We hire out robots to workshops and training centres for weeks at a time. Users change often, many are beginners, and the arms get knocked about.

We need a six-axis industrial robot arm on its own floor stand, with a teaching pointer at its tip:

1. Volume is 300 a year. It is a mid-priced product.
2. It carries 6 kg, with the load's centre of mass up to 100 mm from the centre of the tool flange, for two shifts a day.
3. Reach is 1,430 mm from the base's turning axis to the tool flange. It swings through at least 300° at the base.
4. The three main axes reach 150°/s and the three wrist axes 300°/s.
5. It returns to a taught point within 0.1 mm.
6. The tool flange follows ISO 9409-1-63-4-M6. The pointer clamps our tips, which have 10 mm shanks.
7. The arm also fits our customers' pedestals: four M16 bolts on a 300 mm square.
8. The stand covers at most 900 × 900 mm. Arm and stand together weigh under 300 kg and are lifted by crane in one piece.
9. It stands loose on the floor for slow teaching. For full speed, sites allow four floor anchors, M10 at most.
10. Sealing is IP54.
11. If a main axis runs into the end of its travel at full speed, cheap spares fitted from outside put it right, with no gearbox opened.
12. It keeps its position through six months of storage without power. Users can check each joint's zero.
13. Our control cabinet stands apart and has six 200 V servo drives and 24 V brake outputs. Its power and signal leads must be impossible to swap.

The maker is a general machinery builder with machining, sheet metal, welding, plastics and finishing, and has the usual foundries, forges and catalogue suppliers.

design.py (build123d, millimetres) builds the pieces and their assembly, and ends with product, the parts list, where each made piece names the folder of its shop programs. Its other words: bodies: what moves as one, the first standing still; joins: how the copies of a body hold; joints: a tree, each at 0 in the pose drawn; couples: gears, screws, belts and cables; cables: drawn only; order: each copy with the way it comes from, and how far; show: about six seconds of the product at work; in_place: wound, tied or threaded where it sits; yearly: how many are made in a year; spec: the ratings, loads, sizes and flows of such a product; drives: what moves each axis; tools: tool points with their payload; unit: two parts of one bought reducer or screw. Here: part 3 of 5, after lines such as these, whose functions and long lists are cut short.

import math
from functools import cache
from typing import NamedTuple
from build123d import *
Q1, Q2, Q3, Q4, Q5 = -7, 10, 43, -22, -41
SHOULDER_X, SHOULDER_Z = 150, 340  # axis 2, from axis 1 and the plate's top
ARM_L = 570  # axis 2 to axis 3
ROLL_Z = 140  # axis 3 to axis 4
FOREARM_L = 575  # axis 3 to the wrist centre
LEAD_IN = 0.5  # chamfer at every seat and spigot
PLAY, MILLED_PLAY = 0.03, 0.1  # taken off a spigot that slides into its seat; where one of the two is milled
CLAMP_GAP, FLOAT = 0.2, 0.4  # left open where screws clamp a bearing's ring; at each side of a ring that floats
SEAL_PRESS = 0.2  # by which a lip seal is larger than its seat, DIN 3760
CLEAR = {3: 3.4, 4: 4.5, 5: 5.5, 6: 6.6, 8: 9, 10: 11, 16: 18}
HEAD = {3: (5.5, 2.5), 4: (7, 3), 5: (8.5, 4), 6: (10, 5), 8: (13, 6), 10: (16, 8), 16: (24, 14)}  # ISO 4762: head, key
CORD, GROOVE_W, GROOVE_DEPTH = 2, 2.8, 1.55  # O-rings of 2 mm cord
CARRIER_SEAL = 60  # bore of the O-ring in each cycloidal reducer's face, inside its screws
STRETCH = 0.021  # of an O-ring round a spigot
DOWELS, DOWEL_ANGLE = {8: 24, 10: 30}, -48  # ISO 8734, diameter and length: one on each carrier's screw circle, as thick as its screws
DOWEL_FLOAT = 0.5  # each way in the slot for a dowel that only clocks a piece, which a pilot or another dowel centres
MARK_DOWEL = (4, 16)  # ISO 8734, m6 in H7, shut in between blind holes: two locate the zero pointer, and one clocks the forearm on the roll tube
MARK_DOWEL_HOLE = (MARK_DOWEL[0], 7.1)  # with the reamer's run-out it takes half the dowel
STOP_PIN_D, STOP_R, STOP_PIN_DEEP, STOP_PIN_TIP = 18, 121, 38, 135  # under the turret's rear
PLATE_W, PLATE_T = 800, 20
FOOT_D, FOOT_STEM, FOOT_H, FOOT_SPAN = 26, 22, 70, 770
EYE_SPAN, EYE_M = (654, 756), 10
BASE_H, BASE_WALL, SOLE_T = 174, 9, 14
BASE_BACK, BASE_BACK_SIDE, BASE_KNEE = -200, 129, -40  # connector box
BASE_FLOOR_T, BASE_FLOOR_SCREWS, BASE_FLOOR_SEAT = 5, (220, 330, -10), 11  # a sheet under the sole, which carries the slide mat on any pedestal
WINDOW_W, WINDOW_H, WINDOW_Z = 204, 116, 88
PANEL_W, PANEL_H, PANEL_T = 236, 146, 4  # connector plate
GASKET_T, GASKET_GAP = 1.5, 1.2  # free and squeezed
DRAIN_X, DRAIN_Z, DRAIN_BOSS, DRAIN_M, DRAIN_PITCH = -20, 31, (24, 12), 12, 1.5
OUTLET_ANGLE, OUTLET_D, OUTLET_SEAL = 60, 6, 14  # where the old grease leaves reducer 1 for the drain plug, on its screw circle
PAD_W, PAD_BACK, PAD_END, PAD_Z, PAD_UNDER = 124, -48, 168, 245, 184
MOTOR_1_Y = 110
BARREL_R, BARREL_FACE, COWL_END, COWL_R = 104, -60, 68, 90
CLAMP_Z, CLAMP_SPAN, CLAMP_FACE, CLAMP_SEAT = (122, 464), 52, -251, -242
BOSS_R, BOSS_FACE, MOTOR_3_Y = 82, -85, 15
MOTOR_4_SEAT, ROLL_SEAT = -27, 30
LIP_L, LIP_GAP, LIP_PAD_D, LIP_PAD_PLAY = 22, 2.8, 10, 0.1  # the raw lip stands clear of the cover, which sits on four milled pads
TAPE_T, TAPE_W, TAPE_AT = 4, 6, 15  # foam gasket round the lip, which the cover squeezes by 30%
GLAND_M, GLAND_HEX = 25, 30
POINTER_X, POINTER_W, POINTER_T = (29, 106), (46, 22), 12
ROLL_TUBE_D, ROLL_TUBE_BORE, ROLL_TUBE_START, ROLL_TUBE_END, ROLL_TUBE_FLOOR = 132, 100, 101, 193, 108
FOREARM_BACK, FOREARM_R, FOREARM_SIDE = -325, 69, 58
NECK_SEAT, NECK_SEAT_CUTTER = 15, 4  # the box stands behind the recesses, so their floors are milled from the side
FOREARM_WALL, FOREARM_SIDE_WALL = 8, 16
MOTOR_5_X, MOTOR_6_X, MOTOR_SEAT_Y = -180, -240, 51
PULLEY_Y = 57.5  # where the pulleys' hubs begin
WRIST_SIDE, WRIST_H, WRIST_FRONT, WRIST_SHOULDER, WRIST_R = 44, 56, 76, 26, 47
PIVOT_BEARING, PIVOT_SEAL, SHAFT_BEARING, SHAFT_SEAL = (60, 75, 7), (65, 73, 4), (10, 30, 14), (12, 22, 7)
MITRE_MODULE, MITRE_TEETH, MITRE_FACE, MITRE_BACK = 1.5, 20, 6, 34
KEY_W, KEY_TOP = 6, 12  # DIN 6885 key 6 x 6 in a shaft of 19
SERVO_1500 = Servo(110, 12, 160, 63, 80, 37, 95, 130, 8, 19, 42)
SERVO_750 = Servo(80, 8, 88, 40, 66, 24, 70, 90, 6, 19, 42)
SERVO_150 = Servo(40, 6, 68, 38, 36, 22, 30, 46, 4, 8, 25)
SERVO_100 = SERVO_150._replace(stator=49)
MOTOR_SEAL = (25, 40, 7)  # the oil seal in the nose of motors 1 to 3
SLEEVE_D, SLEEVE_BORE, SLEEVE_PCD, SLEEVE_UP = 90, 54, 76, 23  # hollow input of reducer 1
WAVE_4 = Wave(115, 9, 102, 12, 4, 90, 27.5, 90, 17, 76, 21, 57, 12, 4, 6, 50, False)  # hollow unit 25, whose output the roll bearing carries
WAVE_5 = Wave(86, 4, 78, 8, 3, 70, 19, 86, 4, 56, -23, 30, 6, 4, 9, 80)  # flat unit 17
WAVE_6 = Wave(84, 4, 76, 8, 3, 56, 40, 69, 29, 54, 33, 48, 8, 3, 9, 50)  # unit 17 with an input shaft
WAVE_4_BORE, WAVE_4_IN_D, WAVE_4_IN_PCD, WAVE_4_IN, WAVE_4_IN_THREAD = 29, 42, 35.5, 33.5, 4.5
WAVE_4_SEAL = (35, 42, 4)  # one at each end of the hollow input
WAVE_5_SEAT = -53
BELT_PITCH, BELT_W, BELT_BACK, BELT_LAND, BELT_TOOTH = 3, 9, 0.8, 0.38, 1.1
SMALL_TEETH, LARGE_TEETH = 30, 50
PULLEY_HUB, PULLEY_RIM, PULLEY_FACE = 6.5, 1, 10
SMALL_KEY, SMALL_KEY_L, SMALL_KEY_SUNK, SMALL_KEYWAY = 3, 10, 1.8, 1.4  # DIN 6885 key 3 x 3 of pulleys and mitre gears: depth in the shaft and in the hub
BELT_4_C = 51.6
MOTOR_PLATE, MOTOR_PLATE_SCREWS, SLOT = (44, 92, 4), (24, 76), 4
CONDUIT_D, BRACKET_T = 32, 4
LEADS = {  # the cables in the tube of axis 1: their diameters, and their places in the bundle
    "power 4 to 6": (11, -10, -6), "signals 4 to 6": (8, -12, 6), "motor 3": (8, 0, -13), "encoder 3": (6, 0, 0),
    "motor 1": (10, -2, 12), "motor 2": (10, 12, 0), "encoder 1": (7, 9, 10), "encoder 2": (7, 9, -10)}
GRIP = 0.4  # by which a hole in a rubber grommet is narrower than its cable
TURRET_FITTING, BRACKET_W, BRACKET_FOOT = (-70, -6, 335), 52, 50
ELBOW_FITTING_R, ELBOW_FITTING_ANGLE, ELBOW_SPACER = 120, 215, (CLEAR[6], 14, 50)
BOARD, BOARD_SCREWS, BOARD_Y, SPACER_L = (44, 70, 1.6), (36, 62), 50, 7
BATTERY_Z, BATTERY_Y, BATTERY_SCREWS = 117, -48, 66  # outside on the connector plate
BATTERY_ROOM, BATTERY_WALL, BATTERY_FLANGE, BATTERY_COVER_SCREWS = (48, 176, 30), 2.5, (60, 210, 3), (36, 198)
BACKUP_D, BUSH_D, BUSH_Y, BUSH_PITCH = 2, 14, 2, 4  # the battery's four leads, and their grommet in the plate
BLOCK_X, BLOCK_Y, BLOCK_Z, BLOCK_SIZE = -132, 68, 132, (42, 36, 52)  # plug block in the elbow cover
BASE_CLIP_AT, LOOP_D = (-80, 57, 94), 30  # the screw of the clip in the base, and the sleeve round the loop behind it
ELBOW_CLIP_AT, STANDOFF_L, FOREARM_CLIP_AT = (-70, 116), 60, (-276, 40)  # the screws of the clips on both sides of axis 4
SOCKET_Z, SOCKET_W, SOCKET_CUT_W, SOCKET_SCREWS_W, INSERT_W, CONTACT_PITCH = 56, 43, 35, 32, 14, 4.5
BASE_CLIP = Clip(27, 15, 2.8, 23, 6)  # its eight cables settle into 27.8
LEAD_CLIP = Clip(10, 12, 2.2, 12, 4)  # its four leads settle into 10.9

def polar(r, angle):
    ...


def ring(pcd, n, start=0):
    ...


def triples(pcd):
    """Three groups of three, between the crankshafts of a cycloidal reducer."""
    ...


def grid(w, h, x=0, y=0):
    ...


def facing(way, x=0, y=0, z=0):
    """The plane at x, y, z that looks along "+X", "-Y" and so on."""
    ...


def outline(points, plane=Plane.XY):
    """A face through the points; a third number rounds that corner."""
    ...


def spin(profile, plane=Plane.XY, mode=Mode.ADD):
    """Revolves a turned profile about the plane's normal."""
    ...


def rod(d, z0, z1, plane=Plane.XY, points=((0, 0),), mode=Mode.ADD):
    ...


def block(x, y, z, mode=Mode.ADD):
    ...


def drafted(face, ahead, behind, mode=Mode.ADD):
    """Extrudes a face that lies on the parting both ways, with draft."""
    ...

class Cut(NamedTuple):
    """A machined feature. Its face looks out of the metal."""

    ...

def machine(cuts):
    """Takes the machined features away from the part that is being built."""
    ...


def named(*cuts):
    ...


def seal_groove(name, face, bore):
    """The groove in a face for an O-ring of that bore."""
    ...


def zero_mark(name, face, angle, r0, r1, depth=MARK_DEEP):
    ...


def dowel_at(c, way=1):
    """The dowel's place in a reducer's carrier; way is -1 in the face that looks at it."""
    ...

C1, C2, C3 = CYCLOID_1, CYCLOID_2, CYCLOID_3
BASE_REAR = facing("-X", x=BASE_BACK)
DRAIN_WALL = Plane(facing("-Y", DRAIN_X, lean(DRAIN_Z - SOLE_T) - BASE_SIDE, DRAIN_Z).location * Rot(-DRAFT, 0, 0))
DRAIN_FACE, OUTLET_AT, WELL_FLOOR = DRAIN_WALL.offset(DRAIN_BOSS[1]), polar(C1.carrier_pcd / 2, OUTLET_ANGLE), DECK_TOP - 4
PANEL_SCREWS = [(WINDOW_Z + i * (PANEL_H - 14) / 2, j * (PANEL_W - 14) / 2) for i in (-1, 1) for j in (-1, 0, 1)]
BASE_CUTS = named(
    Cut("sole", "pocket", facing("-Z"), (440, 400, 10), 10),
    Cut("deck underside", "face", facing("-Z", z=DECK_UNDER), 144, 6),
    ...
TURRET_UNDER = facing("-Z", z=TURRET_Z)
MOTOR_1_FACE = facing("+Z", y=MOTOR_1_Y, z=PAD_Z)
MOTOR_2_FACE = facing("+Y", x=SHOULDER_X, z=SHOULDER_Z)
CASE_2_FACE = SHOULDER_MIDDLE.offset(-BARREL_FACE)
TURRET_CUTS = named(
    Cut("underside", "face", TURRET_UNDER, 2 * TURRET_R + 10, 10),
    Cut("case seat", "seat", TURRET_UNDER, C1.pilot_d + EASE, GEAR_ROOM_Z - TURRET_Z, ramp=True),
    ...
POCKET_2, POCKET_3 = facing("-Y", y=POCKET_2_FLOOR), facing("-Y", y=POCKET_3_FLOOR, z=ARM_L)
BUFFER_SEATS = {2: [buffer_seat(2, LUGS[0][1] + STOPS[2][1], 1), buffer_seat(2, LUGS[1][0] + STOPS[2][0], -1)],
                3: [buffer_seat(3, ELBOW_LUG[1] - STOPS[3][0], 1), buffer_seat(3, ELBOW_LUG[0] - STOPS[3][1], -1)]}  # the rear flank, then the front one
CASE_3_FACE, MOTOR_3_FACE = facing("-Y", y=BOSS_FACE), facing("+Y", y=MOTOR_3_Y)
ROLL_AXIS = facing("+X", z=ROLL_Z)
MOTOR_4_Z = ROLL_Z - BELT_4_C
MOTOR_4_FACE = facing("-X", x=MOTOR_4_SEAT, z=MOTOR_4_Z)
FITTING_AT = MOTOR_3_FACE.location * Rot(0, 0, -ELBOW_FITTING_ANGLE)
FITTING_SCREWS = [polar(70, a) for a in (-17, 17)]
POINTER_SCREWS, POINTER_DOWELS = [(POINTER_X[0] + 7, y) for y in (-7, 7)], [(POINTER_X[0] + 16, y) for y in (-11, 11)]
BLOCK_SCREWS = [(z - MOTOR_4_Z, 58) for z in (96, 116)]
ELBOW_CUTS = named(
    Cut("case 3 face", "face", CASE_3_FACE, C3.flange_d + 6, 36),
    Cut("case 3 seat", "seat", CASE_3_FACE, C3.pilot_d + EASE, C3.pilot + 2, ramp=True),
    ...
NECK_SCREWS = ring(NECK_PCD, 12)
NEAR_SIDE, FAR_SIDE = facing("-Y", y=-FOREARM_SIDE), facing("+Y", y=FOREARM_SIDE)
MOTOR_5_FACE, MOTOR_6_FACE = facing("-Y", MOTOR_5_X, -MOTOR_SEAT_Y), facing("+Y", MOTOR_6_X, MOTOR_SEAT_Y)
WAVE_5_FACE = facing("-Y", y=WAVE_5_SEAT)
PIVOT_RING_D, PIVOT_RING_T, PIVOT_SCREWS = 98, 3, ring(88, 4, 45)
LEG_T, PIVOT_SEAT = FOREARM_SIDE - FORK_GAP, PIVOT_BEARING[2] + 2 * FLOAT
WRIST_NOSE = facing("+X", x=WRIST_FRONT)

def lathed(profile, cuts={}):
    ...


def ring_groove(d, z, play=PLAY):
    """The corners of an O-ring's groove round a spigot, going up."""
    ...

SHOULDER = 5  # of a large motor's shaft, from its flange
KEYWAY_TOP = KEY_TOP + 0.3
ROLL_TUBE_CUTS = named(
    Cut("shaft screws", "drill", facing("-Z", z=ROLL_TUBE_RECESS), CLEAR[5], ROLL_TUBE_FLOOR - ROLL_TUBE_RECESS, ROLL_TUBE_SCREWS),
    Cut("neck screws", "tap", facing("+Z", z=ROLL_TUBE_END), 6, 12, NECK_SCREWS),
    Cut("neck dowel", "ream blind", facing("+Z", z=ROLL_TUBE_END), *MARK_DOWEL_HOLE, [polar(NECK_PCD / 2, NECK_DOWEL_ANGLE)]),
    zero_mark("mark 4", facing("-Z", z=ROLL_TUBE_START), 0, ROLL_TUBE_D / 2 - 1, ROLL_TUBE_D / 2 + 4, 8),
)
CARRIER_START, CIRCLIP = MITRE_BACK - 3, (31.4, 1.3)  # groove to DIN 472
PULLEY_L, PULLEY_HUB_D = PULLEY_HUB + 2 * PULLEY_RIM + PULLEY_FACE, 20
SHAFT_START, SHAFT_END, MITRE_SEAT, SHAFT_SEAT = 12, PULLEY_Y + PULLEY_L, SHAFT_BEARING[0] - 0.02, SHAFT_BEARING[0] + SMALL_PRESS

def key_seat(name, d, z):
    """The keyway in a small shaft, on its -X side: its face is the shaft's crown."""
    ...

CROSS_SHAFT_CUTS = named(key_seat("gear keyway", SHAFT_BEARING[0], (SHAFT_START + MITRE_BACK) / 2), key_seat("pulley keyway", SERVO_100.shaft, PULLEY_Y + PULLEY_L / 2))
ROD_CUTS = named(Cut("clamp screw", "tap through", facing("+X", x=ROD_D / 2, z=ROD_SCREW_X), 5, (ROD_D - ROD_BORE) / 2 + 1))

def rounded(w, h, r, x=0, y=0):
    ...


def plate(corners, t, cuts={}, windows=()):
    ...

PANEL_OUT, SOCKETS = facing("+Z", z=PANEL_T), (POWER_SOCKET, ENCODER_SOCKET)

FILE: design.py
PANEL_CUTS = named(
    Cut("screws", "cut", PANEL_OUT, CLEAR[5], PANEL_T, PANEL_SCREWS),
    Cut("grommet", "cut", PANEL_OUT, BUSH_D, PANEL_T, [(BATTERY_Z, BUSH_Y)]),
    Cut("socket screws", "tap through", PANEL_OUT, 4, PANEL_T, [p for s in SOCKETS for p in grid(SOCKET_SCREWS_W, s.screws, SOCKET_Z, s.y)]),
    Cut("cover screws", "tap through", PANEL_OUT, 4, PANEL_T, grid(*BATTERY_COVER_SCREWS, BATTERY_Z)),
    Cut("bracket screws", "tap through", PANEL_OUT, 4, PANEL_T, grid(0, 20, BASE_CLIP_AT[2] + 18, BASE_CLIP_AT[1])[1:3]),
    Cut("board screws", "tap through", PANEL_OUT, 3, PANEL_T, grid(*BOARD_SCREWS, BATTERY_Z, BOARD_Y)),
    Cut("battery screws", "tap through", PANEL_OUT, 3, PANEL_T, grid(0, BATTERY_SCREWS, BATTERY_Z, BATTERY_Y)[1:3]),
)


def make_connector_plate():
    return plate(rounded(PANEL_H, PANEL_W, 5, WINDOW_Z), PANEL_T, PANEL_CUTS, [rounded(SOCKET_CUT_W, s.body, 2, SOCKET_Z, s.y) for s in SOCKETS])


def battery_mouth(grow=0):
    return outline(rounded(BATTERY_ROOM[0] + 2 * grow, BATTERY_ROOM[1] + 2 * grow, 3 + grow), Plane.XY.offset(LIP_GAP))


@cache
def battery_cover_room():
    with BuildPart() as room:
        drafted(battery_mouth(), BATTERY_ROOM[2] - LIP_GAP, 0)
        fillet(room.edges().group_by(Axis.Z)[-1], 1)
    return room.part


def make_battery_cover():
    """It stands on four feet, which leave the gap for its foam tape."""
    with BuildPart() as cover:
        drafted(battery_mouth(BATTERY_WALL), BATTERY_ROOM[2] + BATTERY_WALL - LIP_GAP, 0)
        fillet(cover.edges().group_by(Axis.Z)[-1], BATTERY_WALL + 1)
        extrude(outline(rounded(*BATTERY_FLANGE[:2], 6), Plane.XY.offset(LIP_GAP)), BATTERY_FLANGE[2])
        add(battery_cover_room(), mode=Mode.SUBTRACT)
        rod(9, 0, LIP_GAP, points=grid(*BATTERY_COVER_SCREWS))
        rod(CLEAR[4], 0, LIP_GAP + BATTERY_FLANGE[2], points=grid(*BATTERY_COVER_SCREWS), mode=Mode.SUBTRACT)
    return cover.part


def make_battery_gasket():
    with BuildPart() as tape:
        extrude(battery_mouth(TAPE_W), -TAPE_T)
        extrude(battery_mouth(), -TAPE_T, mode=Mode.SUBTRACT)
    return tape.part


def make_plate_gasket():
    holes = named(Cut("screws", "cut", facing("+Z", z=GASKET_T), CLEAR[5], GASKET_T, PANEL_SCREWS))
    return plate(rounded(PANEL_H, PANEL_W, 5, WINDOW_Z), GASKET_T, holes, [rounded(WINDOW_H + 2, WINDOW_W + 2, 13, WINDOW_Z)])


MOTOR_PLATE_CUTS = named(
    Cut("pilot", "cut", facing("+Z", z=MOTOR_PLATE[2]), SERVO_100.pilot + 0.3, MOTOR_PLATE[2]),
    Cut("motor screws", "tap through", facing("+Z", z=MOTOR_PLATE[2]), SERVO_100.screw, MOTOR_PLATE[2], ring(SERVO_100.pcd, 4, 45)),
)


def make_motor_plate():
    with BuildPart() as piece:
        add(plate(rounded(*MOTOR_PLATE[:2], 3), MOTOR_PLATE[2], MOTOR_PLATE_CUTS))
        with BuildSketch(), Locations(*grid(*MOTOR_PLATE_SCREWS)):
            SlotCenterToCenter(SLOT, CLEAR[4])
        extrude(amount=MOTOR_PLATE[2], mode=Mode.SUBTRACT)
    return piece.part


def make_pivot_ring():
    with BuildPart() as piece:
        with BuildSketch():
            Circle(PIVOT_RING_D / 2)
            Circle(PIVOT_BEARING[1] / 2 - 2.5, mode=Mode.SUBTRACT)
            with Locations(*PIVOT_SCREWS):
                Circle(CLEAR[4] / 2, mode=Mode.SUBTRACT)
        extrude(amount=PIVOT_RING_T)
    return piece.part


FITTING_HOLE, FORK_L = CONDUIT_D + 0.5, 20  # both brackets are forked, so that an M32 fitting goes in with its harness
ELBOW_BRACKET_CUTS = named(
    Cut("fork", "slot", facing("+Z", z=BRACKET_T), FITTING_HOLE, BRACKET_T, [(ELBOW_FITTING_R, 0), (ELBOW_FITTING_R + FORK_L, 0)]),
    Cut("screws", "cut", facing("+Z", z=BRACKET_T), CLEAR[6], BRACKET_T, FITTING_SCREWS),
)


def make_elbow_bracket():
    end = ELBOW_FITTING_R + FORK_L
    return plate([(60, -30, 4), (end, -BRACKET_W / 2, 4), (end, BRACKET_W / 2, 4), (60, 30, 4)], BRACKET_T, ELBOW_BRACKET_CUTS)


class Angle(NamedTuple):
    """A bracket with one bend: the foot runs along +X from the upright's outer face; holes are (distance, y, d)."""

    t: float
    w: float
    foot: float
    upright: float
    foot_holes: list
    upright_holes: list
    forked: bool = False  # the upright's holes are open to its end


def bracket(a):
    with BuildPart() as piece:
        extrude(outline([(0, 0, 2 * a.t), (a.foot, 0), (a.foot, a.t), (a.t, a.t, a.t), (a.t, a.upright), (0, a.upright)], Plane.XZ), a.w / 2, both=True)
        for x, y, d in a.foot_holes:
            rod(d, 0, a.t, points=[(x, y)], mode=Mode.SUBTRACT)
        for z, y, d in a.upright_holes:
            rod(d, 0, a.t, Plane.YZ, [(y, z)], Mode.SUBTRACT)
            if a.forked:
                block((0, a.t), (y - d / 2, y + d / 2), (z, a.upright), Mode.SUBTRACT)
    return piece.part


TURRET_BRACKET = Angle(BRACKET_T, BRACKET_W, BRACKET_FOOT, TURRET_FITTING[2] - PAD_Z + FORK_L, [(y - TURRET_FITTING[1], TURRET_FITTING[0] - x, CLEAR[6]) for x, y in TURRET_CUTS["bracket screws"].points],
                       [(TURRET_FITTING[2] - PAD_Z, 0, FITTING_HOLE)], True)
BLOCK_BRACKET_Z, BLOCK_HOLES = MOTOR_4_Z + (BLOCK_SCREWS[0][0] + BLOCK_SCREWS[1][0]) / 2, (-13, 13)
BLOCK_BRACKET = Angle(2, 32, 20, MOTOR_4_SEAT - BLOCK_X + 24, [(BLOCK_Y + 2 - y, MOTOR_4_Z + z - BLOCK_BRACKET_Z, CLEAR[4]) for z, y in BLOCK_SCREWS],
                      [(MOTOR_4_SEAT - BLOCK_X + x, 8, CLEAR[4]) for x in BLOCK_HOLES] + [(MOTOR_4_SEAT - ELBOW_CLIP_AT[0], ELBOW_CLIP_AT[1] - BLOCK_BRACKET_Z, CLEAR[4])])
CLIP_REACH = BASE_CLIP_AT[0] - BASE_BACK + GASKET_GAP
CLIP_BRACKET = Angle(BRACKET_T, 40, 30, CLIP_REACH + 10, [(z - BASE_CLIP_AT[2], BASE_CLIP_AT[1] - y, CLEAR[4]) for z, y in PANEL_CUTS["bracket screws"].points], [(CLIP_REACH, 0, CLEAR[BASE_CLIP.screw])])


def make_clip_bracket():
    return bracket(CLIP_BRACKET)


def make_turret_bracket():
    return bracket(TURRET_BRACKET)


def make_plug_bracket():
    return bracket(BLOCK_BRACKET)


POINTER_CORNERS = [(POINTER_X[k], side * POINTER_W[k] / 2, 2) for k, side in ((0, -1), (1, -1), (1, 1), (0, 1))]
POINTER_CUTS = named(
    Cut("head room", "sink", facing("+Z", z=POINTER_T), 8, 4.5, POINTER_SCREWS),
    Cut("screws", "drill", facing("+Z", z=POINTER_T - 4.5), CLEAR[4], POINTER_T - 4.5, POINTER_SCREWS),
    Cut("dowel", "ream blind", facing("-Z"), *MARK_DOWEL_HOLE, POINTER_DOWELS[:1]),
    Cut("dowel slot", "slot", facing("-Z"), MARK_DOWEL[0], MARK_DOWEL[1] / 2 + CLAMP_GAP, grid(0, 2 * DOWEL_FLOAT, *POINTER_DOWELS[1])[1:3]),
    zero_mark("mark 4", facing("-Z"), 0, POINTER_X[1] - 2, POINTER_X[1] + 3, POINTER_T),
)


def make_zero_pointer():
    return plate(POINTER_CORNERS, POINTER_T, POINTER_CUTS)


def make_battery_board():
    return plate(grid(*BOARD[:2]), BOARD[2], named(Cut("screws", "drill", facing("+Z", z=BOARD[2]), 3.2, BOARD[2], grid(*BOARD_SCREWS))))


# ================================================================ bought units
def hexagon(af, z0, z1, mode=Mode.ADD):
    extrude(outline(ring(af / math.cos(math.radians(30)), 6), Plane.XY.offset(z0)), z1 - z0, mode=mode)

@cache
def make_screw(standard, d, length):
    head, key = HEAD[d]
    tip = min(0.12 * d, 0.6)
    profile, top = {"ISO4762": ([(d, 0), (head, 0), (head, d, d / 12), (0, d)], d), "ISO7380": ([(d, 0), (1.9 * d, 0), (1.8 * d, 0.18 * d), (1.35 * d, 0.4 * d), (0.85 * d, 0.55 * d), (0, 0.55 * d)], 0.55 * d),
                    "ISO4026": ([(d, 0), (0, 0)], 0)}[standard]
    with BuildPart() as screw:
        spin([(0, -length), (d, -length, tip), *profile])
        hexagon(key if standard == "ISO4762" else 0.55 * d, top - 0.45 * d, top, Mode.SUBTRACT)
    return screw.part


def make_sleeve(bore, outside, length):
    return lathed([(bore, 0), (outside, 0), (outside, length), (bore, length)])


def make_nut(d, af, h):
    with BuildPart() as nut:
        hexagon(af, 0, h)
        rod(d, 0, h, mode=Mode.SUBTRACT)
    return nut.part


def make_pin(d, length):
    return lathed([(0, 0), (d, 0, 0.5), (d, length, 0.5), (0, length)])


def make_key():  # DIN 6885 A
    with BuildPart() as key:
        with BuildSketch():
            SlotOverall(SMALL_KEY_L, SMALL_KEY)
        extrude(amount=SMALL_KEY)
    return key.part


def key_at(seat):
    return seat.face.offset(-seat.depth).location


def small_keyway(d, z0, z1):
    block((-d / 2 - SMALL_KEYWAY, 0), (-SMALL_KEY / 2, SMALL_KEY / 2), (z0, z1), Mode.SUBTRACT)


@cache
def make_o_ring(bore):
    with BuildPart() as seal:
        Torus((bore + CORD) / 2, CORD / 2)
    return seal.part


def make_plug(d, collar, thick, length, key):  # DIN 908
    with BuildPart() as plug:
        spin([(0, -length), (d, -length, 0.7), (d, 0), (collar, 0), (collar, thick, 0.5), (0, thick)])
        hexagon(key, thick - 5, thick, Mode.SUBTRACT)
    return plug.part


def make_eye_bolt():  # DIN 580 M10
    with BuildPart() as eye:
        spin([(0, -17), (EYE_M, -17, 0.9), (EYE_M, 0), (25, 0), (25, 3.6), (6, 8), (0, 8)])
        with Locations(Pos(0, 0, 22.5) * Rot(90, 0, 0)):
            Torus(17.5, 5)
    return eye.part


def make_lip_seal(bore, outside, w):
    h, rim = outside - bore, outside + SEAL_PRESS
    return lathed([(bore + 0.4 * h, 0), (rim, 0, 0.4), (rim, w, 0.4), (bore + 0.75 * h, w), (bore + 0.75 * h, 0.3 * w), (bore + 0.5 * h, 0.3 * w), (bore + 0.5 * h, 0.95 * w), (bore + 0.25 * h, 0.95 * w), (bore, 0.72 * w)])


def make_bearing_ring(size, outer):
    """The inner ring, or the outer one with the balls or rollers."""
    bore, outside, w = size
    split = bore + 0.36 * (outside - bore)
    inner = [(bore, 0, 0.4), (split, 0), (split, 0.3 * w), (split - 1.6, w / 2), (split, 0.7 * w), (split, w), (bore, w, 0.4)]
    race = bore + 0.62 * (outside - bore)
    return lathed([(race, 0), (outside, 0, 0.4), (outside, w, 0.4), (race, w), (race, w - 0.5), (split + 0.1, w - 0.5), (split + 0.1, 0.7 * w), (split - 1.5, w / 2), (split + 0.1, 0.3 * w), (split + 0.1, 0.5), (race, 0.5)] if outer else inner)


def make_circlip():  # DIN 472, 30
    with BuildPart() as clip:
        add(make_sleeve(26, CIRCLIP[0], 1.2))
        block((0, 20), (-2.5, 2.5), (0, 2), Mode.SUBTRACT)
    return clip.part


POWER_PLUG, ENCODER_PLUG, SMALL_PLUG = (24, 30, 36, 30), (16, 22, 28, 26), (12, 16, 24, 20)  # socket, body, height, reach of the outlet


def servo_section(s, z, notched):
    with BuildSketch(Plane.XY.offset(z)) as section:
        RectangleRounded(s.frame, s.frame, s.frame / 14)
        with Locations(*ring(s.pcd, 4, 45)):
            Circle(HEAD[s.screw][0] / 2 + 0.8 if notched else CLEAR[s.screw] / 2, mode=Mode.SUBTRACT)
        if notched:
            with PolarLocations(s.pcd / 2 + s.frame / 4, 4, 45):
                Rectangle(s.frame / 2, HEAD[s.screw][0] + 1.6, mode=Mode.SUBTRACT)
    return section.sketch


def servo_sockets(s):
    """Power and encoder socket, on the motor's +X side: face, diameter, height."""
    power, encoder = (SMALL_PLUG[0],) * 2 if s.frame < 60 else (POWER_PLUG[0], ENCODER_PLUG[0])
    return [(facing("+X", x=s.frame / 2, z=s.stator + s.brake / 2), power, 6), (facing("+X", x=s.cap_d / 2, z=s.stator + s.brake + s.cap / 2), encoder, 6)]


def servo_nose(s):
    """The pilot's length, and the diameter of the shaft in its bearings."""
    return (2.5, s.shaft) if s.frame < 60 else (SHOULDER - 1, MOTOR_SEAL[0])


@cache
def make_servo_stator(s):
    pilot, journal = servo_nose(s)
    with BuildPart() as stator:
        extrude(servo_section(s, 0, False), s.flange)
        extrude(servo_section(s, s.flange, True), s.stator - s.flange)
        spin([(0, -pilot), (s.pilot - PLAY, -pilot, LEAD_IN), (s.pilot - PLAY, 0), (0, 0)])
        if s.frame > 60:
            rod(MOTOR_SEAL[1], -pilot, MOTOR_SEAL[2] - pilot, mode=Mode.SUBTRACT)
            for turn in range(4):  # cooling grooves
                with Locations(Rot(0, 0, 90 * turn) * Pos(s.frame / 2, 0, (s.stator + s.flange) / 2 + 4)), GridLocations(1, s.frame / 5, 1, 3):
                    Box(3, s.frame / 22, s.stator - s.flange - 26, mode=Mode.SUBTRACT)
        rod(journal + 0.1, -pilot, s.stator, mode=Mode.SUBTRACT)
        rod(0.5 * s.frame + 1, 0.2 * s.stator - 0.5, 0.85 * s.stator + 0.5, mode=Mode.SUBTRACT)
    return stator.part


@cache
def make_servo_brake(s):
    face, d, h = servo_sockets(s)[0]
    with BuildPart() as brake:
        extrude(servo_section(s, s.stator, True), s.brake)
        if s.frame > 60:
            chamfer(brake.faces().sort_by(Axis.Z)[-1].edges(), s.frame / 55)
            rod(s.frame / 14, 0, s.frame / 44, Plane.XY.offset(s.stator + s.brake), ring((s.cap_d + s.pcd - HEAD[s.screw][0]) / 2 - 1, 4, 45))  # heads of the end shield's screws
        rod(d, -2, h, face)
        rod(servo_nose(s)[1] + 0.6, s.stator, s.stator + s.brake, mode=Mode.SUBTRACT)
        rod(0.66 * s.frame + 1, s.stator + 7.7, s.stator + 12.3, mode=Mode.SUBTRACT)
    return brake.part


@cache
def make_servo_encoder(s):
    (face, d, h), z = servo_sockets(s)[1], s.stator + s.brake
    with BuildPart() as encoder:
        spin([(0.7 * s.cap_d, z), (s.cap_d, z), (s.cap_d, z + s.cap, s.cap_d / 30), (0, z + s.cap), (0, z + s.cap - 3), (0.7 * s.cap_d, z + s.cap - 3)])
        rod(0.7 * s.cap_d + 1, z + 11, z + 12.6)  # the reading board
        rod(d, -4, h, face)
        if s is SERVO_1500:
            extrude(outline(rounded(d + 8, d + 8, 2), face.offset(1)), -5)  # the socket's square foot
            spin([(s.cap_d - 1.6, z + s.cap - 5), (s.cap_d + 1, z + s.cap - 5), (s.cap_d + 1, z + s.cap - 4), (s.cap_d - 1.6, z + s.cap - 4)], mode=Mode.SUBTRACT)  # the seam of the lid
            rod(s.cap_d - 12, z + s.cap - 1, z + s.cap, mode=Mode.SUBTRACT)  # and its sunk middle
    return encoder.part


@cache
def make_servo_rotor(s):
    journal, end = servo_nose(s)[1], s.stator + s.brake
    with BuildPart() as rotor:
        spin([(0, -s.shaft_l), (s.shaft - 0.01, -s.shaft_l, LEAD_IN), (s.shaft - 0.01, -SHOULDER), (journal, -SHOULDER), (journal, end + 8), (0, end + 8)])
        rod(0.5 * s.frame, 0.2 * s.stator, 0.85 * s.stator)  # magnets
        rod(0.66 * s.frame, s.stator + 8, s.stator + 12)  # brake disc
        rod(0.6 * s.cap_d, end + 8, end + 10)  # code disc
        if s.frame > 60:
            block((0, KEY_TOP), (0.01 - KEY_W / 2, KEY_W / 2 - 0.01), (4 - s.shaft_l, -SHOULDER - 5))
            rod(6, -s.shaft_l, 18 - s.shaft_l, mode=Mode.SUBTRACT)
        else:
            add(key_at(key_seat("key", s.shaft, PULLEY_L / 2 - s.shaft_l)) * make_key())
    return rotor.part


def make_angle_plug(socket, d, h, reach):
    with BuildPart() as plug:
        spin([(socket, 0), (d, 0, 0.5), (d, 11, 0.5), (d - 4, 11), (d - 4, h, 3), (0, h), (0, 5), (socket, 5)])
        spin([(0, 0), (d - 9, 0), (d - 9, reach - 10), (d - 6, reach - 10), (d - 6, reach, 1.5), (0, reach)], facing("+X", z=h - d / 2 + 1))
    return plug.part


def case_screws(c):
    return ring(c.case_pcd, c.case_n, 180 / c.case_n)


PILOT_SEAL_Z = -6


def make_cycloid_case(c):
    pilot, bore = c.pilot_d - PLAY, c.carrier_d + 0.2
    return lathed([(bore, -c.pilot), (pilot, -c.pilot, 1), *ring_groove(c.pilot_d, PILOT_SEAL_Z), (pilot, 0), (c.flange_d, 0, 0.5),
                   (c.flange_d, c.flange, 1), (pilot, c.flange), (pilot, c.body, 1), (bore, c.body), (bore, 20.1), (bore + 8, 20.1), (bore + 8, -0.1), (bore, -0.1)],
                  named(Cut("screws", "drill", facing("+Z", z=c.flange), CLEAR[c.case_m], c.flange, case_screws(c))))


def make_cycloid_carrier(c):
    d, low = c.carrier_d - PLAY, 2 - c.pilot
    bore = [(SLEEVE_BORE + 2, c.face), (SLEEVE_BORE + 2, 20.1), (66.1, 20.1), (66.1, -4.9), (SLEEVE_D + 1, -4.9), (SLEEVE_D + 1, low)] if c is C1 else [(22.1, c.face), (22.1, -14), (36, -14), (36, low)]
    with BuildPart() as carrier:
        spin([(d, low, 1), (d, 0), (d + 8, 0), (d + 8, 20), (d, 20), (d, c.face, LEAD_IN), *bore])
        machine(named(seal_groove("groove", facing("+Z", z=c.face), CARRIER_SEAL)))
        rod(c.carrier_m, c.face - 18, c.face, points=triples(c.carrier_pcd), mode=Mode.SUBTRACT)
        rod(c.carrier_m, c.face - DOWELS[c.carrier_m] / 2, c.face, points=dowel_at(c), mode=Mode.SUBTRACT)
        if c is C1:
            rod(OUTLET_D, low, c.face, points=[OUTLET_AT], mode=Mode.SUBTRACT)
            machine(named(seal_groove("groove", facing("+Z", *OUTLET_AT, c.face), OUTLET_SEAL)))
    return carrier.part


def make_input_sleeve():
    return lathed([(SLEEVE_BORE, -SLEEVE_UP), (SLEEVE_D - PLAY, -SLEEVE_UP, LEAD_IN), (SLEEVE_D - PLAY, -5), (66, -5), (66, 20), (SLEEVE_BORE, 20)],
                  named(Cut("screws", "drill", facing("-Z", z=-SLEEVE_UP), 5, 11, ring(SLEEVE_PCD, 6))))


INPUT_FLOOR = SERVO_1500.shaft_l + 6


def make_input_gear(length):
    """On the motor's shaft, measured from the motor's flange."""
    s = SERVO_1500
    with BuildPart() as gear:
        spin([(s.shaft, -SHOULDER, LEAD_IN), (34, -SHOULDER, 0.5), (34, -s.shaft_l - 2, 2), (22, -s.shaft_l - 2), (22, -length, 1), (11, -length), (11, -INPUT_FLOOR), (CLEAR[6], -INPUT_FLOOR), (CLEAR[6], -s.shaft_l), (s.shaft, -s.shaft_l)])
        block((0, KEYWAY_TOP), (-KEY_W / 2, KEY_W / 2), (2 - s.shaft_l, -SHOULDER), Mode.SUBTRACT)
    return gear.part


def wave_inside(w):
    """A strain wave unit from its output face inward: z of a depth, the cup's diameter, its depth, and the input's diameter."""
    return (lambda u: w.out - math.copysign(u, w.out)), round(0.8 * w.out_d), 21 if w is WAVE_5 else 38, WAVE_4_SEAL[0] if w is WAVE_4 else 12


def wave_screws(w):
    return ring(w.pcd, w.n, 0 if w is WAVE_4 else 22.5), ring(w.out_pcd, w.out_n, 22.5 if w is WAVE_6 else 0)


def make_wave_housing(w):
    z, cup, deep, shaft = wave_inside(w)
    front = [(w.front_d, w.flange), (w.front_d, w.front, 0.8), (0, w.front)] if w.front > w.flange else [(0, w.flange)]
    with BuildPart() as housing:
        spin([(0, -w.back), (w.back_d - PLAY, -w.back, 0.8), *ring_groove(w.back_d, PILOT_SEAL_Z) * (w is not WAVE_5), (w.back_d - PLAY, 0), (w.flange_d, 0), (w.flange_d, w.flange, 0.4), *front])
        if w is WAVE_6:
            for seam in (7, 12, 18, 23):  # joints of the circular spline, the spacer and the bearing
                spin([(w.front_d - 1.6, seam), (w.front_d + 1, seam), (w.front_d + 1, seam + 1), (w.front_d - 1.6, seam + 1)], mode=Mode.SUBTRACT)
        race = [(w.out_d + 0.1, z(0)), (w.out_d + 0.1, z(7.9)), (w.out_d + 4.1, z(7.9)), (w.out_d + 4.1, z(11.1)), (cup + 0.4, z(11.1))]
        free = [(w.out_d + 2, z(0)), (w.out_d + 2, z(12)), (cup + 0.4, z(12))]
        spin([(0, z(0)), *(race if w.bearing else free), (cup + 0.4, z(deep + 0.5)), (shaft + 0.1, z(deep + 0.5)), (shaft + 0.1, z(80)), (0, z(80))], mode=Mode.SUBTRACT)
        rod(CLEAR[w.m], 0, w.flange, points=wave_screws(w)[0], mode=Mode.SUBTRACT)
        if w is WAVE_4:
            rod(WAVE_4_SEAL[1], -w.back, WAVE_4_SEAL[2] - w.back, mode=Mode.SUBTRACT)
    return housing.part


def make_wave_output(w):
    z, cup, deep, shaft = wave_inside(w)
    bore, d = (shaft + 0.9) * (w is WAVE_4), w.out_d - PLAY
    with BuildPart() as output:  # with the flexspline's cup
        race = [(d, z(8)), (d + 4, z(8)), (d + 4, z(11))] if w.bearing else [(d, z(11))]
        spin([(bore, z(0)), (d, z(0), LEAD_IN), *race, (cup, z(11)), (cup, z(deep)), (cup - 2, z(deep)), (cup - 2, z(11)), (bore, z(11))])
        rod(w.out_m, z(0), z(w.out_thread), points=wave_screws(w)[1], mode=Mode.SUBTRACT)
        if w is WAVE_4:
            rod(WAVE_4_SEAL[1], z(0), z(WAVE_4_SEAL[2]), mode=Mode.SUBTRACT)
    return output.part


def make_wave_generator(w):
    z, cup, deep, shaft = wave_inside(w)
    cam = [(shaft, z(deep - 7)), (cup - 2.2, z(deep - 7)), (cup - 2.2, z(deep + 0.4)), (shaft, z(deep + 0.4))]
    if w is WAVE_4:
        collar = -w.back - 0.4
        return lathed([(WAVE_4_BORE, z(0), 0.5), (shaft, z(0)), *cam, (shaft, collar), (WAVE_4_IN_D - PLAY, collar), (WAVE_4_IN_D - PLAY, -WAVE_4_IN, LEAD_IN), (WAVE_4_BORE, -WAVE_4_IN)],
                      named(Cut("screws", "drill", facing("-Z", z=-WAVE_4_IN), 3, WAVE_4_IN_THREAD, ring(WAVE_4_IN_PCD, 6))))
    d, shoulder, tip = (SERVO_100.shaft, PULLEY_Y + WAVE_5_SEAT, SHAFT_END + WAVE_5_SEAT) if w is WAVE_5 else (SHAFT_BEARING[0], MITRE_BACK - WRIST_FRONT, SHAFT_START - WRIST_FRONT)
    with BuildPart() as generator:
        spin([(0, z(deep - 7)), *cam[1:], (shaft, shoulder), (d - 0.01, shoulder), (d - 0.01, tip, LEAD_IN), (0, tip)])
        add(key_at(key_seat("key", d, (shoulder + tip) / 2)) * make_key())
    return generator.part


def pitch_r(teeth):
    return teeth * BELT_PITCH / (2 * math.pi)


def belt_run(n1, n2, c):
    """The straight runs' slope in radians and their length, and the belt's teeth."""
    a = math.asin((pitch_r(n1) - pitch_r(n2)) / c)
    return a, c * math.cos(a), round((2 * c * math.cos(a) + pitch_r(n1) * (math.pi + 2 * a) + pitch_r(n2) * (math.pi - 2 * a)) / BELT_PITCH)


def pulley_turns(n1, n2, c):
    """How far each pulley is turned, so that its grooves take the belt's teeth."""
    a, run, _ = belt_run(n1, n2, c)
    return 90 - math.degrees(a), 90 - math.degrees(a + (-run % BELT_PITCH) / pitch_r(n2))


def make_belt(n1, n2, c):
    (a, run, teeth), r1, r2 = belt_run(n1, n2, c), pitch_r(n1), pitch_r(n2)
    wrap = r2 * (math.pi - 2 * a)

    def point(s, h):  # s along the loop from the top of the first pulley, h outside the pitch line
        if s < run:
            return (r1 + h) * math.sin(a) + s * math.cos(a), (r1 + h) * math.cos(a) - s * math.sin(a)
        if s < run + wrap:
            return c + (r2 + h) * math.sin(t := a + (s - run) / r2), (r2 + h) * math.cos(t)
        if s < 2 * run + wrap:
            x, y = point(2 * run + wrap - s - 1e-9, h)
            return x, -y
        return (r1 + h) * math.sin(t := math.pi - a + (s - 2 * run - wrap) / r1), (r1 + h) * math.cos(t)

    tooth = ((-0.9, 0), (-0.4, BELT_TOOTH), (0.4, BELT_TOOTH), (0.9, 0))
    inside = [(*point(k * BELT_PITCH + u, -BELT_LAND - depth), 0) for k in range(teeth) for u, depth in tooth]
    top1, top2 = point(0, BELT_BACK), point(run, BELT_BACK)
    with BuildPart() as belt:
        with BuildLine() as back:
            Line(top1, top2)
            ThreePointArc(top2, (c + r2 + BELT_BACK, 0), (top2[0], -top2[1]))
            Line((top2[0], -top2[1]), (top1[0], -top1[1]))
            ThreePointArc((top1[0], -top1[1]), (-r1 - BELT_BACK, 0), top1)
        extrude(Face(back.wire(), [Wire.make_polygon(inside)]), BELT_W, dir=(0, 0, 1))
    return belt.part


LARGE_PULLEY = (5, 21, 24)  # back, seat on the reducer's input, end of its pilot


def set_screw_holes(z, length):
    for way in ("+X", "+Y"):
        rod(4, 0, length, facing(way, z=z), mode=Mode.SUBTRACT)


def make_pulley(teeth, driven=False):
    """A driven pulley has no flange on the side from which its belt comes on."""
    r = pitch_r(teeth) - BELT_LAND
    groove = ((r, -1), (r - 1.28, -0.55), (r - 1.28, 0.55), (r, 1))
    with BuildPart() as pulley:
        extrude(outline([polar(rr, 360 * k / teeth + math.degrees(u / r)) for k in range(teeth) for rr, u in groove], Plane.XY.offset(PULLEY_HUB)), PULLEY_L - PULLEY_HUB)
        flanges = (PULLEY_HUB, PULLEY_L - PULLEY_RIM)
        for z in [flanges[teeth == LARGE_TEETH]] if driven else flanges:
            rod(round(2 * r + 5), z, z + PULLEY_RIM)
        if teeth == SMALL_TEETH:
            rod(PULLEY_HUB_D, 0, PULLEY_HUB)
            rod(SERVO_100.shaft, 0, PULLEY_L, mode=Mode.SUBTRACT)
            small_keyway(SERVO_100.shaft, 0, PULLEY_L)
            set_screw_holes(PULLEY_HUB / 2, PULLEY_HUB_D)
        else:
            back, seat, end = LARGE_PULLEY
            rod(WAVE_4_IN_D + 2, back, PULLEY_HUB)
            rod(WAVE_4_IN_D + 6, PULLEY_L, end)
            spin([(0, back), (WAVE_4_BORE, back), (WAVE_4_BORE, seat), (WAVE_4_IN_D, seat), (WAVE_4_IN_D, end), (0, end)], mode=Mode.SUBTRACT)
            rod(CLEAR[3], back, seat, points=ring(WAVE_4_IN_PCD, 6), mode=Mode.SUBTRACT)
    return pulley.part


MITRE_SCREW_Z = 24


def make_mitre_gear():
    """Straight teeth; the cone's apex is the origin."""
    r, m = MITRE_MODULE * MITRE_TEETH / 2, MITRE_MODULE
    cone, lay = r * math.sqrt(2), math.sqrt(0.5)
    small = 1 - MITRE_FACE / cone
    involute = lambda rr: math.tan(a := math.acos(min(cone * math.cos(math.radians(20)) / rr, 1))) - a
    half = lambda h: (cone + h) * ((math.pi * m / 2 - 0.1) / (2 * cone) + involute(cone) - involute(cone + h))
    heights = (-1.4 * m, -0.8 * m, -0.3 * m, 0.2 * m, 0.6 * m, m)
    section = [Vector(r + h * lay, side * half(h), r - h * lay) for side in (1, -1) for h in heights[::side]]
    tooth = Solid.make_loft([Wire.make_polygon([p * f for p in section]) for f in (1, small)], ruled=True)
    root = (r - 1.25 * m * lay, r + 1.25 * m * lay)
    with BuildPart() as gear:
        bore = SHAFT_BEARING[0]
        spin([(bore, small * root[1]), (2 * small * root[0], small * root[1]), (2 * root[0], root[1]), (24, root[1] + root[0] - 12), (24, MITRE_BACK - 4, 0.5), (15, MITRE_BACK - 4), (15, MITRE_BACK), (bore, MITRE_BACK)])
        with PolarLocations(0, MITRE_TEETH):
            add(tooth)
        small_keyway(bore, 0, MITRE_BACK)
        set_screw_holes(MITRE_SCREW_Z, 13)
    return gear.part


FITTING_L, FITTING_DEEP = 34, 20


def make_conduit_fitting():
    with BuildPart() as fitting:
        hexagon(41, 0, 8)
        spin([(0, -12), (CONDUIT_D, -12, 0.8), (CONDUIT_D, 8), (42, 8), (42, FITTING_L, 2), (0, FITTING_L)])
        spin([(0, -12), (27, -12), (27, FITTING_L - FITTING_DEEP), (CONDUIT_D + 0.6, FITTING_L - FITTING_DEEP), (CONDUIT_D + 0.6, FITTING_L), (0, FITTING_L)], mode=Mode.SUBTRACT)
    return fitting.part


GLAND_H, GLAND_COLLAR = 27, 6.5
GLAND_HOLES = {"power 4 to 6": 4.5, "signals 4 to 6": -6}  # above its axis


def make_gland():
    with BuildPart() as gland:
        hexagon(GLAND_HEX, 0, GLAND_COLLAR)
        hexagon(GLAND_HEX, GLAND_COLLAR + 1, 17)
        spin([(0, -8), (GLAND_M, -8, 0.8), (GLAND_M, GLAND_COLLAR + 1), (GLAND_HEX - 1, GLAND_COLLAR + 1), (GLAND_HEX - 1, GLAND_H, 4), (0, GLAND_H)])
        for name, up in GLAND_HOLES.items():
            rod(LEADS[name][0], -8, GLAND_H, points=[(0, -up)], mode=Mode.SUBTRACT)
    return gland.part


HOSE_D, HOSE_Z, HOSE_REACH, HOSE_THREAD = 8, 15, 23.5, 8


def make_grease_elbow():
    outlet = facing("+X", z=HOSE_Z)
    with BuildPart() as elbow:
        hexagon(15, 0, 5)
        spin([(0, -HOSE_THREAD), (DRAIN_M, -HOSE_THREAD, 0.9), (DRAIN_M, 5), (14, 5), (14, HOSE_Z + 7.5, 3), (0, HOSE_Z + 7.5)])
        rod(13.5, 0, HOSE_REACH, outlet)
        rod(OUTLET_D, -HOSE_THREAD, HOSE_Z + 3.5, mode=Mode.SUBTRACT)
        spin([(0, 0), (5.5, 0), (5.5, 8), (HOSE_D, 8), (HOSE_D, HOSE_REACH), (0, HOSE_REACH)], outlet, Mode.SUBTRACT)
    return elbow.part


CLIP_TAB, STANDOFF_THREAD = 2, 10


def make_clip(c):
    """Its screw is the origin, and the cables run along Y."""
    loop = facing("+Y", x=c.arm, z=c.d / 2 + c.t)
    with BuildPart() as clip:
        extrude(outline(rounded(c.arm + c.screw + 2, c.w - 1, 3, (c.arm - c.screw - 2) / 2)), CLIP_TAB)
        rod(c.d + 2 * c.t - 0.2, -c.w / 2, c.w / 2, loop)
        rod(c.d, -c.w, c.w, loop, mode=Mode.SUBTRACT)
        rod(CLEAR[c.screw], 0, CLIP_TAB, mode=Mode.SUBTRACT)
    return clip.part


def make_standoff():
    with BuildPart() as standoff:
        hexagon(8, 0, STANDOFF_L)
        for z in (0, STANDOFF_L - STANDOFF_THREAD):
            rod(LEAD_CLIP.screw, z, z + STANDOFF_THREAD, mode=Mode.SUBTRACT)
    return standoff.part


EARTH_WASHER, EARTH_LUG_T, EARTH_LUG_L = (5.3, 10, 0.6), 0.8, 17.8


def make_earth_lug():
    with BuildPart() as lug:
        rod(9.5, 0, EARTH_LUG_T)
        block((0, 7.3), (-1.7, 1.7), (0, EARTH_LUG_T))
        rod(4.9, 7, EARTH_LUG_L, facing("+X", z=2))
        rod(5.3, 0, EARTH_LUG_T, mode=Mode.SUBTRACT)
    return lug.part


def make_grommet(seat, length, lip, cables):
    """Grips and seals the cables, each (d, x, y); its lip lies on z = 0."""
    with BuildPart() as grommet:
        spin([(0, -length), (seat + GRIP, -length, 1), (seat + GRIP, 0), (seat + 2 * lip, 0), (seat + 2 * lip, lip, lip / 2), (0, lip)])
        for d, x, y in cables:
            rod(d - GRIP, -length, lip, points=[(x, y)], mode=Mode.SUBTRACT)
    return grommet.part


def make_conduit_clamp():
    with BuildPart() as clamp:
        extrude(outline([(-33, 0), (33, 0), (33, 18, 3), (14, CONDUIT_D + 6, 10), (-14, CONDUIT_D + 6, 10), (-33, 18, 3)], Plane.XZ), 8, both=True)
        half = CONDUIT_D / 2 + 0.4
        extrude(outline([(-half, -1), (half, -1), (half, 2 * half, half - 0.2), (-half, 2 * half, half - 0.2)], Plane.XZ), 8, both=True, mode=Mode.SUBTRACT)
        middle = facing("+Y", z=half)
        spin([(CONDUIT_D - 1, -0.6), (CONDUIT_D + 2, -0.6), (CONDUIT_D + 2, 0.6), (CONDUIT_D - 1, 0.6)], middle)  # a rib that enters a corrugation
        block((-20, 20), (-1, 1), (-2, 0), Mode.SUBTRACT)
        rod(6, 0, 14, points=grid(CLAMP_SPAN, 0)[:2], mode=Mode.SUBTRACT)
    return clamp.part


SOCKET_DEEP, SOCKET_FLOOR = 18, 14


def make_socket(s):
    with BuildPart() as socket:
        extrude(outline(rounded(SOCKET_W, s.screws + 10, 4)), 4)
        extrude(outline(rounded(SOCKET_W, s.body, 5)), 29)
        rod(7, -27, 27, facing("+X", z=18), grid(0, s.body - 13)[1:3])  # studs for the hood's levers
        extrude(outline(rounded(SOCKET_W - 9, s.body - 9, 3), Plane.XY.offset(SOCKET_FLOOR)), 15, mode=Mode.SUBTRACT)
        extrude(outline(rounded(SOCKET_CUT_W - 1, s.body - 8, 2)), -SOCKET_DEEP)
        for x, y, length, _ in s.inserts.values():
            extrude(outline(rounded(length, INSERT_W, 1, x, y), Plane.XY.offset(-SOCKET_DEEP)), SOCKET_DEEP + SOCKET_FLOOR, mode=Mode.SUBTRACT)
        rod(CLEAR[4], 0, 4, points=grid(SOCKET_SCREWS_W, s.screws), mode=Mode.SUBTRACT)
    return socket.part


@cache
def make_insert(length, rows):
    with BuildPart() as insert:
        extrude(outline(rounded(length, INSERT_W, 1), Plane.XY.offset(-SOCKET_DEEP)), SOCKET_DEEP + SOCKET_FLOOR)
        with Locations((0, 0, SOCKET_FLOOR + 5)), GridLocations(CONTACT_PITCH, CONTACT_PITCH, int(length / CONTACT_PITCH), rows):
            Cylinder(0.8, 10)  # contacts
    return insert.part


def make_battery():
    with BuildPart() as battery:
        extrude(outline(rounded(12, BATTERY_SCREWS + 10, 4)), 3)
        extrude(outline(rounded(34, 56, 3)), 10)
        rod(14.5, -25, 25, facing("+Y", z=10), [(-8, 0), (8, 0)])
        rod(CLEAR[3], 0, 3, points=grid(0, BATTERY_SCREWS)[1:3], mode=Mode.SUBTRACT)
    return battery.part


BLOCK_PORTS = [(x, z) for x in (-13, 0, 13) for z in (-8, 14)]
BLOCK_INLETS = [facing("+X", BLOCK_SIZE[0] / 2 + 14, y, 18) for y in (12, -10)]  # the ends of the two plugs that feed it
BLOCK_TAPS = [(x, BLOCK_BRACKET_Z + 8 - BLOCK_Z) for x in BLOCK_HOLES]


def make_plug_block():
    """Two keyed inlets and six keyed outlets, with their plugs; it stands on z = 0."""
    x, deep, y = BLOCK_SIZE
    with BuildPart() as plugs:
        extrude(outline(rounded(x, y, 3)), deep - 10)
        for px, py in BLOCK_PORTS:
            extrude(outline(rounded(10, 16, 1.5, px, py), Plane.XY.offset(deep - 10)), 10)
        for inlet in BLOCK_INLETS:
            rod(15, -15, 0, inlet)
        rod(4, 0, 9, points=BLOCK_TAPS, mode=Mode.SUBTRACT)
    return plugs.part


# ================================================================ places
def clocked(frame, like):
    """The frame, turned about its Z until its X lies as that of the other: a shaft whose key enters a hub."""
    return Plane(frame.position, x_dir=Plane(like).x_dir, z_dir=Plane(frame).z_dir).location


TURN_OVER = Rot(180, 0, 0)
PLATE_AT = Pos(0, 0, FOOT_H)
BASE_FLOOR_AT = PLATE_AT * Pos(0, 0, PLATE_T)
BASE_AT = BASE_FLOOR_AT * Pos(0, 0, BASE_FLOOR_T)
TURRET_AT = BASE_AT * Rot(0, 0, Q1)
ARM_AT = TURRET_AT * Pos(SHOULDER_X, 0, SHOULDER_Z) * Rot(0, Q2, 0)
ELBOW_AT = ARM_AT * Pos(0, 0, ARM_L) * Rot(0, Q3, 0)
RING_AT = ELBOW_AT * ROLL_AXIS.location
ROLL_AT = RING_AT * Rot(0, 0, Q4)
FOREARM_AT = ELBOW_AT * Pos(FOREARM_L, 0, ROLL_Z) * Rot(Q4, 0, 0)
WRIST_AT = FOREARM_AT * Rot(0, Q5, 0)
CROSS_AT, FLANGE_AT = WRIST_AT * facing("+Y").location, WRIST_AT * facing("+X").location
GASKET_AT = BASE_AT * BASE_REAR.location
PANEL_AT = GASKET_AT * Pos(0, 0, GASKET_GAP)
BOARD_SEAT, BATTERY_SEAT, BUSH_SEAT, BATTERY_COVER_AT = (PANEL_AT * Pos(BATTERY_Z, y, PANEL_T) for y in (BOARD_Y, BATTERY_Y, BUSH_Y, 0))
BUSH_HOLES = dict(zip(("encoder 2", "encoder 3", "signals 4 to 6", "encoder 1"), grid(BUSH_PITCH, BUSH_PITCH)))
SOCKET_SEATS = [PANEL_AT * Pos(SOCKET_Z, s.y, PANEL_T) for s in SOCKETS]
INSERT_AT = {name: seat * Pos(x, y) for s, seat in zip(SOCKETS, SOCKET_SEATS) for name, (x, y, *_) in s.inserts.items()}
CLIP_BRACKET_AT = PANEL_AT * Pos(BASE_CLIP_AT[2], BASE_CLIP_AT[1]) * TURN_OVER

GEAR_AT, PINION_AT = TURRET_AT * Rot(0, 0, 90), TURRET_AT * Pos(0, MOTOR_1_Y, 0) * Rot(0, 0, 90)
CASE_AT = (TURRET_AT * TURRET_UNDER.location, TURRET_AT * CASE_2_FACE.location, ELBOW_AT * CASE_3_FACE.location)
CARRIER_AT = (BASE_AT * TURRET_UNDER.location, ARM_AT * facing("-Y", y=BARREL_FACE).location, ARM_AT * facing("-Y", y=BOSS_FACE, z=ARM_L).location)
CYCLOIDS, INPUT_L = (C1, C2, C3), (70, 110)
WAVE_AT = (RING_AT * Pos(0, 0, ROLL_SEAT), FOREARM_AT * WAVE_5_FACE.location, WRIST_AT * WRIST_NOSE.location)
OUTPUT_AT = (ROLL_AT * Pos(0, 0, ROLL_SEAT), WRIST_AT * WAVE_5_FACE.location, WRIST_AT * WRIST_NOSE.location)

# A belt drive's frame stands on the back of the motor's pulley, with +X toward the driven one.
BELTS = ((SMALL_TEETH, LARGE_TEETH, BELT_4_C), (SMALL_TEETH, SMALL_TEETH, -MOTOR_5_X), (SMALL_TEETH, SMALL_TEETH, -MOTOR_6_X))
DRIVE_AT = (ELBOW_AT * facing("+X", x=ROLL_SEAT - WAVE_4_IN - LARGE_PULLEY[1], z=MOTOR_4_Z).location, FOREARM_AT * facing("-Y", MOTOR_5_X, -PULLEY_Y).location, FOREARM_AT * facing("+Y", MOTOR_6_X, PULLEY_Y).location)
MOTOR_PLATE_AT = (ELBOW_AT * MOTOR_4_FACE.offset(MOTOR_PLATE[2]).location * TURN_OVER, FOREARM_AT * MOTOR_5_FACE.location, FOREARM_AT * MOTOR_6_FACE.location)
DRIVER_AT = [at * Rot(0, 0, pulley_turns(*belt)[0]) for at, belt in zip(DRIVE_AT, BELTS)]
DRIVEN_AT = [at * Pos(belt[2], 0, 0) * Rot(0, 0, pulley_turns(*belt)[1]) for at, belt in zip(DRIVE_AT, BELTS)]
BELT_AT = [at * Pos(0, 0, PULLEY_HUB + PULLEY_RIM + (PULLEY_FACE - BELT_W) / 2) for at in DRIVE_AT]
GENERATOR_4_AT = DRIVEN_AT[0] * Pos(0, 0, LARGE_PULLEY[1] + WAVE_4_IN)
CROSS_TURN = pulley_turns(*BELTS[2])[1] - Q5
MITRE_AT = (CROSS_AT * Rot(0, 0, CROSS_TURN), FLANGE_AT * Rot(0, 0, 180 / MITRE_TEETH - CROSS_TURN))
GENERATOR_5_AT, GENERATOR_6_AT = clocked(WAVE_AT[1], DRIVEN_AT[1]), clocked(WAVE_AT[2], MITRE_AT[1])
KEY_AT = [MITRE_AT[0] * key_at(seat) for seat in CROSS_SHAFT_CUTS.values()]

SERVOS = (SERVO_1500, SERVO_1500, SERVO_750, SERVO_150, SERVO_100, SERVO_100)
MOTOR_AT = (TURRET_AT * MOTOR_1_FACE.location * Rot(0, 0, 90), TURRET_AT * MOTOR_2_FACE.location * Rot(0, 0, -90), ELBOW_AT * MOTOR_3_FACE.location * Rot(0, 0, 180),
            MOTOR_PLATE_AT[0] * TURN_OVER, MOTOR_PLATE_AT[1] * TURN_OVER, MOTOR_PLATE_AT[2] * TURN_OVER * Rot(0, 0, 180))
ROTOR_AT = [*MOTOR_AT[:3], *(clocked(at, pulley) for at, pulley in zip(MOTOR_AT[3:], DRIVER_AT))]
PLUG_TURNS = ((180, 90), (180, 0), (90, 90), (90, 90), (90, 135), (90, 135))  # of the power and the encoder plug's outlet, from the motor's rear
PLUG_AT = [[MOTOR_AT[k] * servo_sockets(SERVOS[k])[j][0].location * Pos(0, 0, 1) * Rot(0, 0, PLUG_TURNS[k][j]) for k in range(6)] for j in range(2)]

TURRET_BRACKET_AT = TURRET_AT * Pos(*TURRET_FITTING[:2], PAD_Z) * Rot(0, 0, 90)
ELBOW_BRACKET_AT = ELBOW_AT * FITTING_AT * Pos(0, 0, ELBOW_SPACER[2])
FITTING_SEATS = (TURRET_AT * facing("-Y", *TURRET_FITTING).location, ELBOW_BRACKET_AT * Pos(ELBOW_FITTING_R, 0, 0) * TURN_OVER)
CLAMP_AT = [ARM_AT * facing("+Y", y=CLAMP_SEAT, z=z).location for z in CLAMP_Z]

BLOCK_BRACKET_AT = ELBOW_AT * Plane((MOTOR_4_SEAT, BLOCK_Y + BLOCK_BRACKET.t, BLOCK_BRACKET_Z), x_dir=(0, -1, 0), z_dir=(-1, 0, 0)).location
BLOCK_AT = ELBOW_AT * facing("-Y", BLOCK_X, BLOCK_Y, BLOCK_Z).location
POINTER_AT = ELBOW_AT * ELBOW_CUTS["pointer seat"].face.location
SIDE_COVER_AT = (FOREARM_AT * NEAR_SIDE.location, FOREARM_AT * FAR_SIDE.location)
ROD_SCREW_AT = FLANGE_AT * ROD_CUTS["clamp screw"].face.location
EARTH_AT = BASE_AT * BASE_CUTS["earth screw"].at()[0] * Rot(0, 0, 180)
CLIP_SEAT = BASE_AT * facing("-Z", *BASE_CLIP_AT).location * Rot(0, 0, -90)
STANDOFF_AT = ELBOW_AT * facing("-Y", ELBOW_CLIP_AT[0], BLOCK_Y, ELBOW_CLIP_AT[1]).location
LEAD_CLIP_AT = (STANDOFF_AT * Pos(0, 0, STANDOFF_L) * Rot(0, 0, 90), FOREARM_AT * facing("-Y", FOREARM_CLIP_AT[0], FOREARM_SIDE - FOREARM_SIDE_WALL, FOREARM_CLIP_AT[1]).location * Rot(0, 0, 270))
GREASE_ELBOW_AT = (BASE_AT * BASE_CUTS["grease outlet"].at()[0] * Rot(0, 0, 126), BASE_AT * DRAIN_WALL.offset(-BASE_WALL - 0.5).location * TURN_OVER * Rot(0, 0, -90))
STOP_AT = TURRET_AT * Pos(-STOP_R, 0, 0)
BUFFER_AT = {axis: [ARM_AT * seat.location for seat in seats] for axis, seats in BUFFER_SEATS.items()}
DOWEL_SEATS = [at * Pos(*dowel_at(c)[0], c.face - DOWELS[c.carrier_m] / 2) for at, c in zip(CARRIER_AT, CYCLOIDS)]
WASHER_AT = {c.carrier_m: [ARM_AT * floor.location * Pos(*at) for at in triples(c.carrier_pcd)] for c, floor in ((C2, POCKET_2), (C3, POCKET_3))}
WASHER_AT[6] = [ROLL_AT * Pos(*at, ROLL_TUBE_END + NECK_SEAT) for at in NECK_SCREWS]
MARK_DOWEL_AT = [frame * at for frame, cut in ((ELBOW_AT, ELBOW_CUTS["pointer dowels"]), (ROLL_AT, ROLL_TUBE_CUTS["neck dowel"])) for at in cut.at(-MARK_DOWEL[1] / 2)]
WAVE_4_SEAL_AT = (WAVE_AT[0] * Pos(0, 0, -WAVE_4.back), OUTPUT_AT[0] * Pos(0, 0, WAVE_4.out) * TURN_OVER)
OIL_SEAL_AT = [at * Pos(0, 0, MOTOR_SEAL[2] - servo_nose(s)[0]) * TURN_OVER for at, s in zip(MOTOR_AT[:3], SERVOS)]
PIVOT_SEAL_AT = CROSS_AT * Pos(0, 0, FOREARM_SIDE - PIVOT_SEAT) * TURN_OVER
PINION_WASHER, SPACER, CONDUIT_NUT, PLUG_RING = (6.6, 32, 5), (3.2, 6, SPACER_L), (CONDUIT_D, 36, 5), (10.2, 14, 1)


def on(frame, cut, lift=0):
    return [frame * at for at in cut.at(lift)]


def over(frame, points, z, turn=Rot(0, 0, 0)):
    return [frame * Pos(x, y, z) * turn for x, y in points]


def set_screws(frame, z, r):
    return [frame * facing(way, z=z).offset(r).location for way in ("+X", "+Y")]


def motor_screws(k):
    return over(MOTOR_AT[k], ring(SERVOS[k].pcd, 4, 45), SERVOS[k].flange)


def seal_bore(d):
    """Of the O-ring round a spigot of that diameter, before it is stretched into its groove."""
    return round((d - 2 * GROOVE_DEPTH) * (1 - STRETCH))


def spigot_seal(d):
    return make_o_ring(d - 2 * GROOVE_DEPTH)


SEAL_PROUD = GROOVE_DEPTH - CORD / 2
PILOT_SEAL_AT = [at * Pos(0, 0, PILOT_SEAL_Z) for at in (*CASE_AT, WAVE_AT[2], WAVE_AT[0])]
CARRIER_SEAL_AT = [at * Pos(0, 0, c.face - SEAL_PROUD) for at, c in zip(CARRIER_AT, CYCLOIDS)]
MOTOR_SEAL_AT = [at * Pos(0, 0, -SEAL_PROUD) for at in MOTOR_AT[:3]]
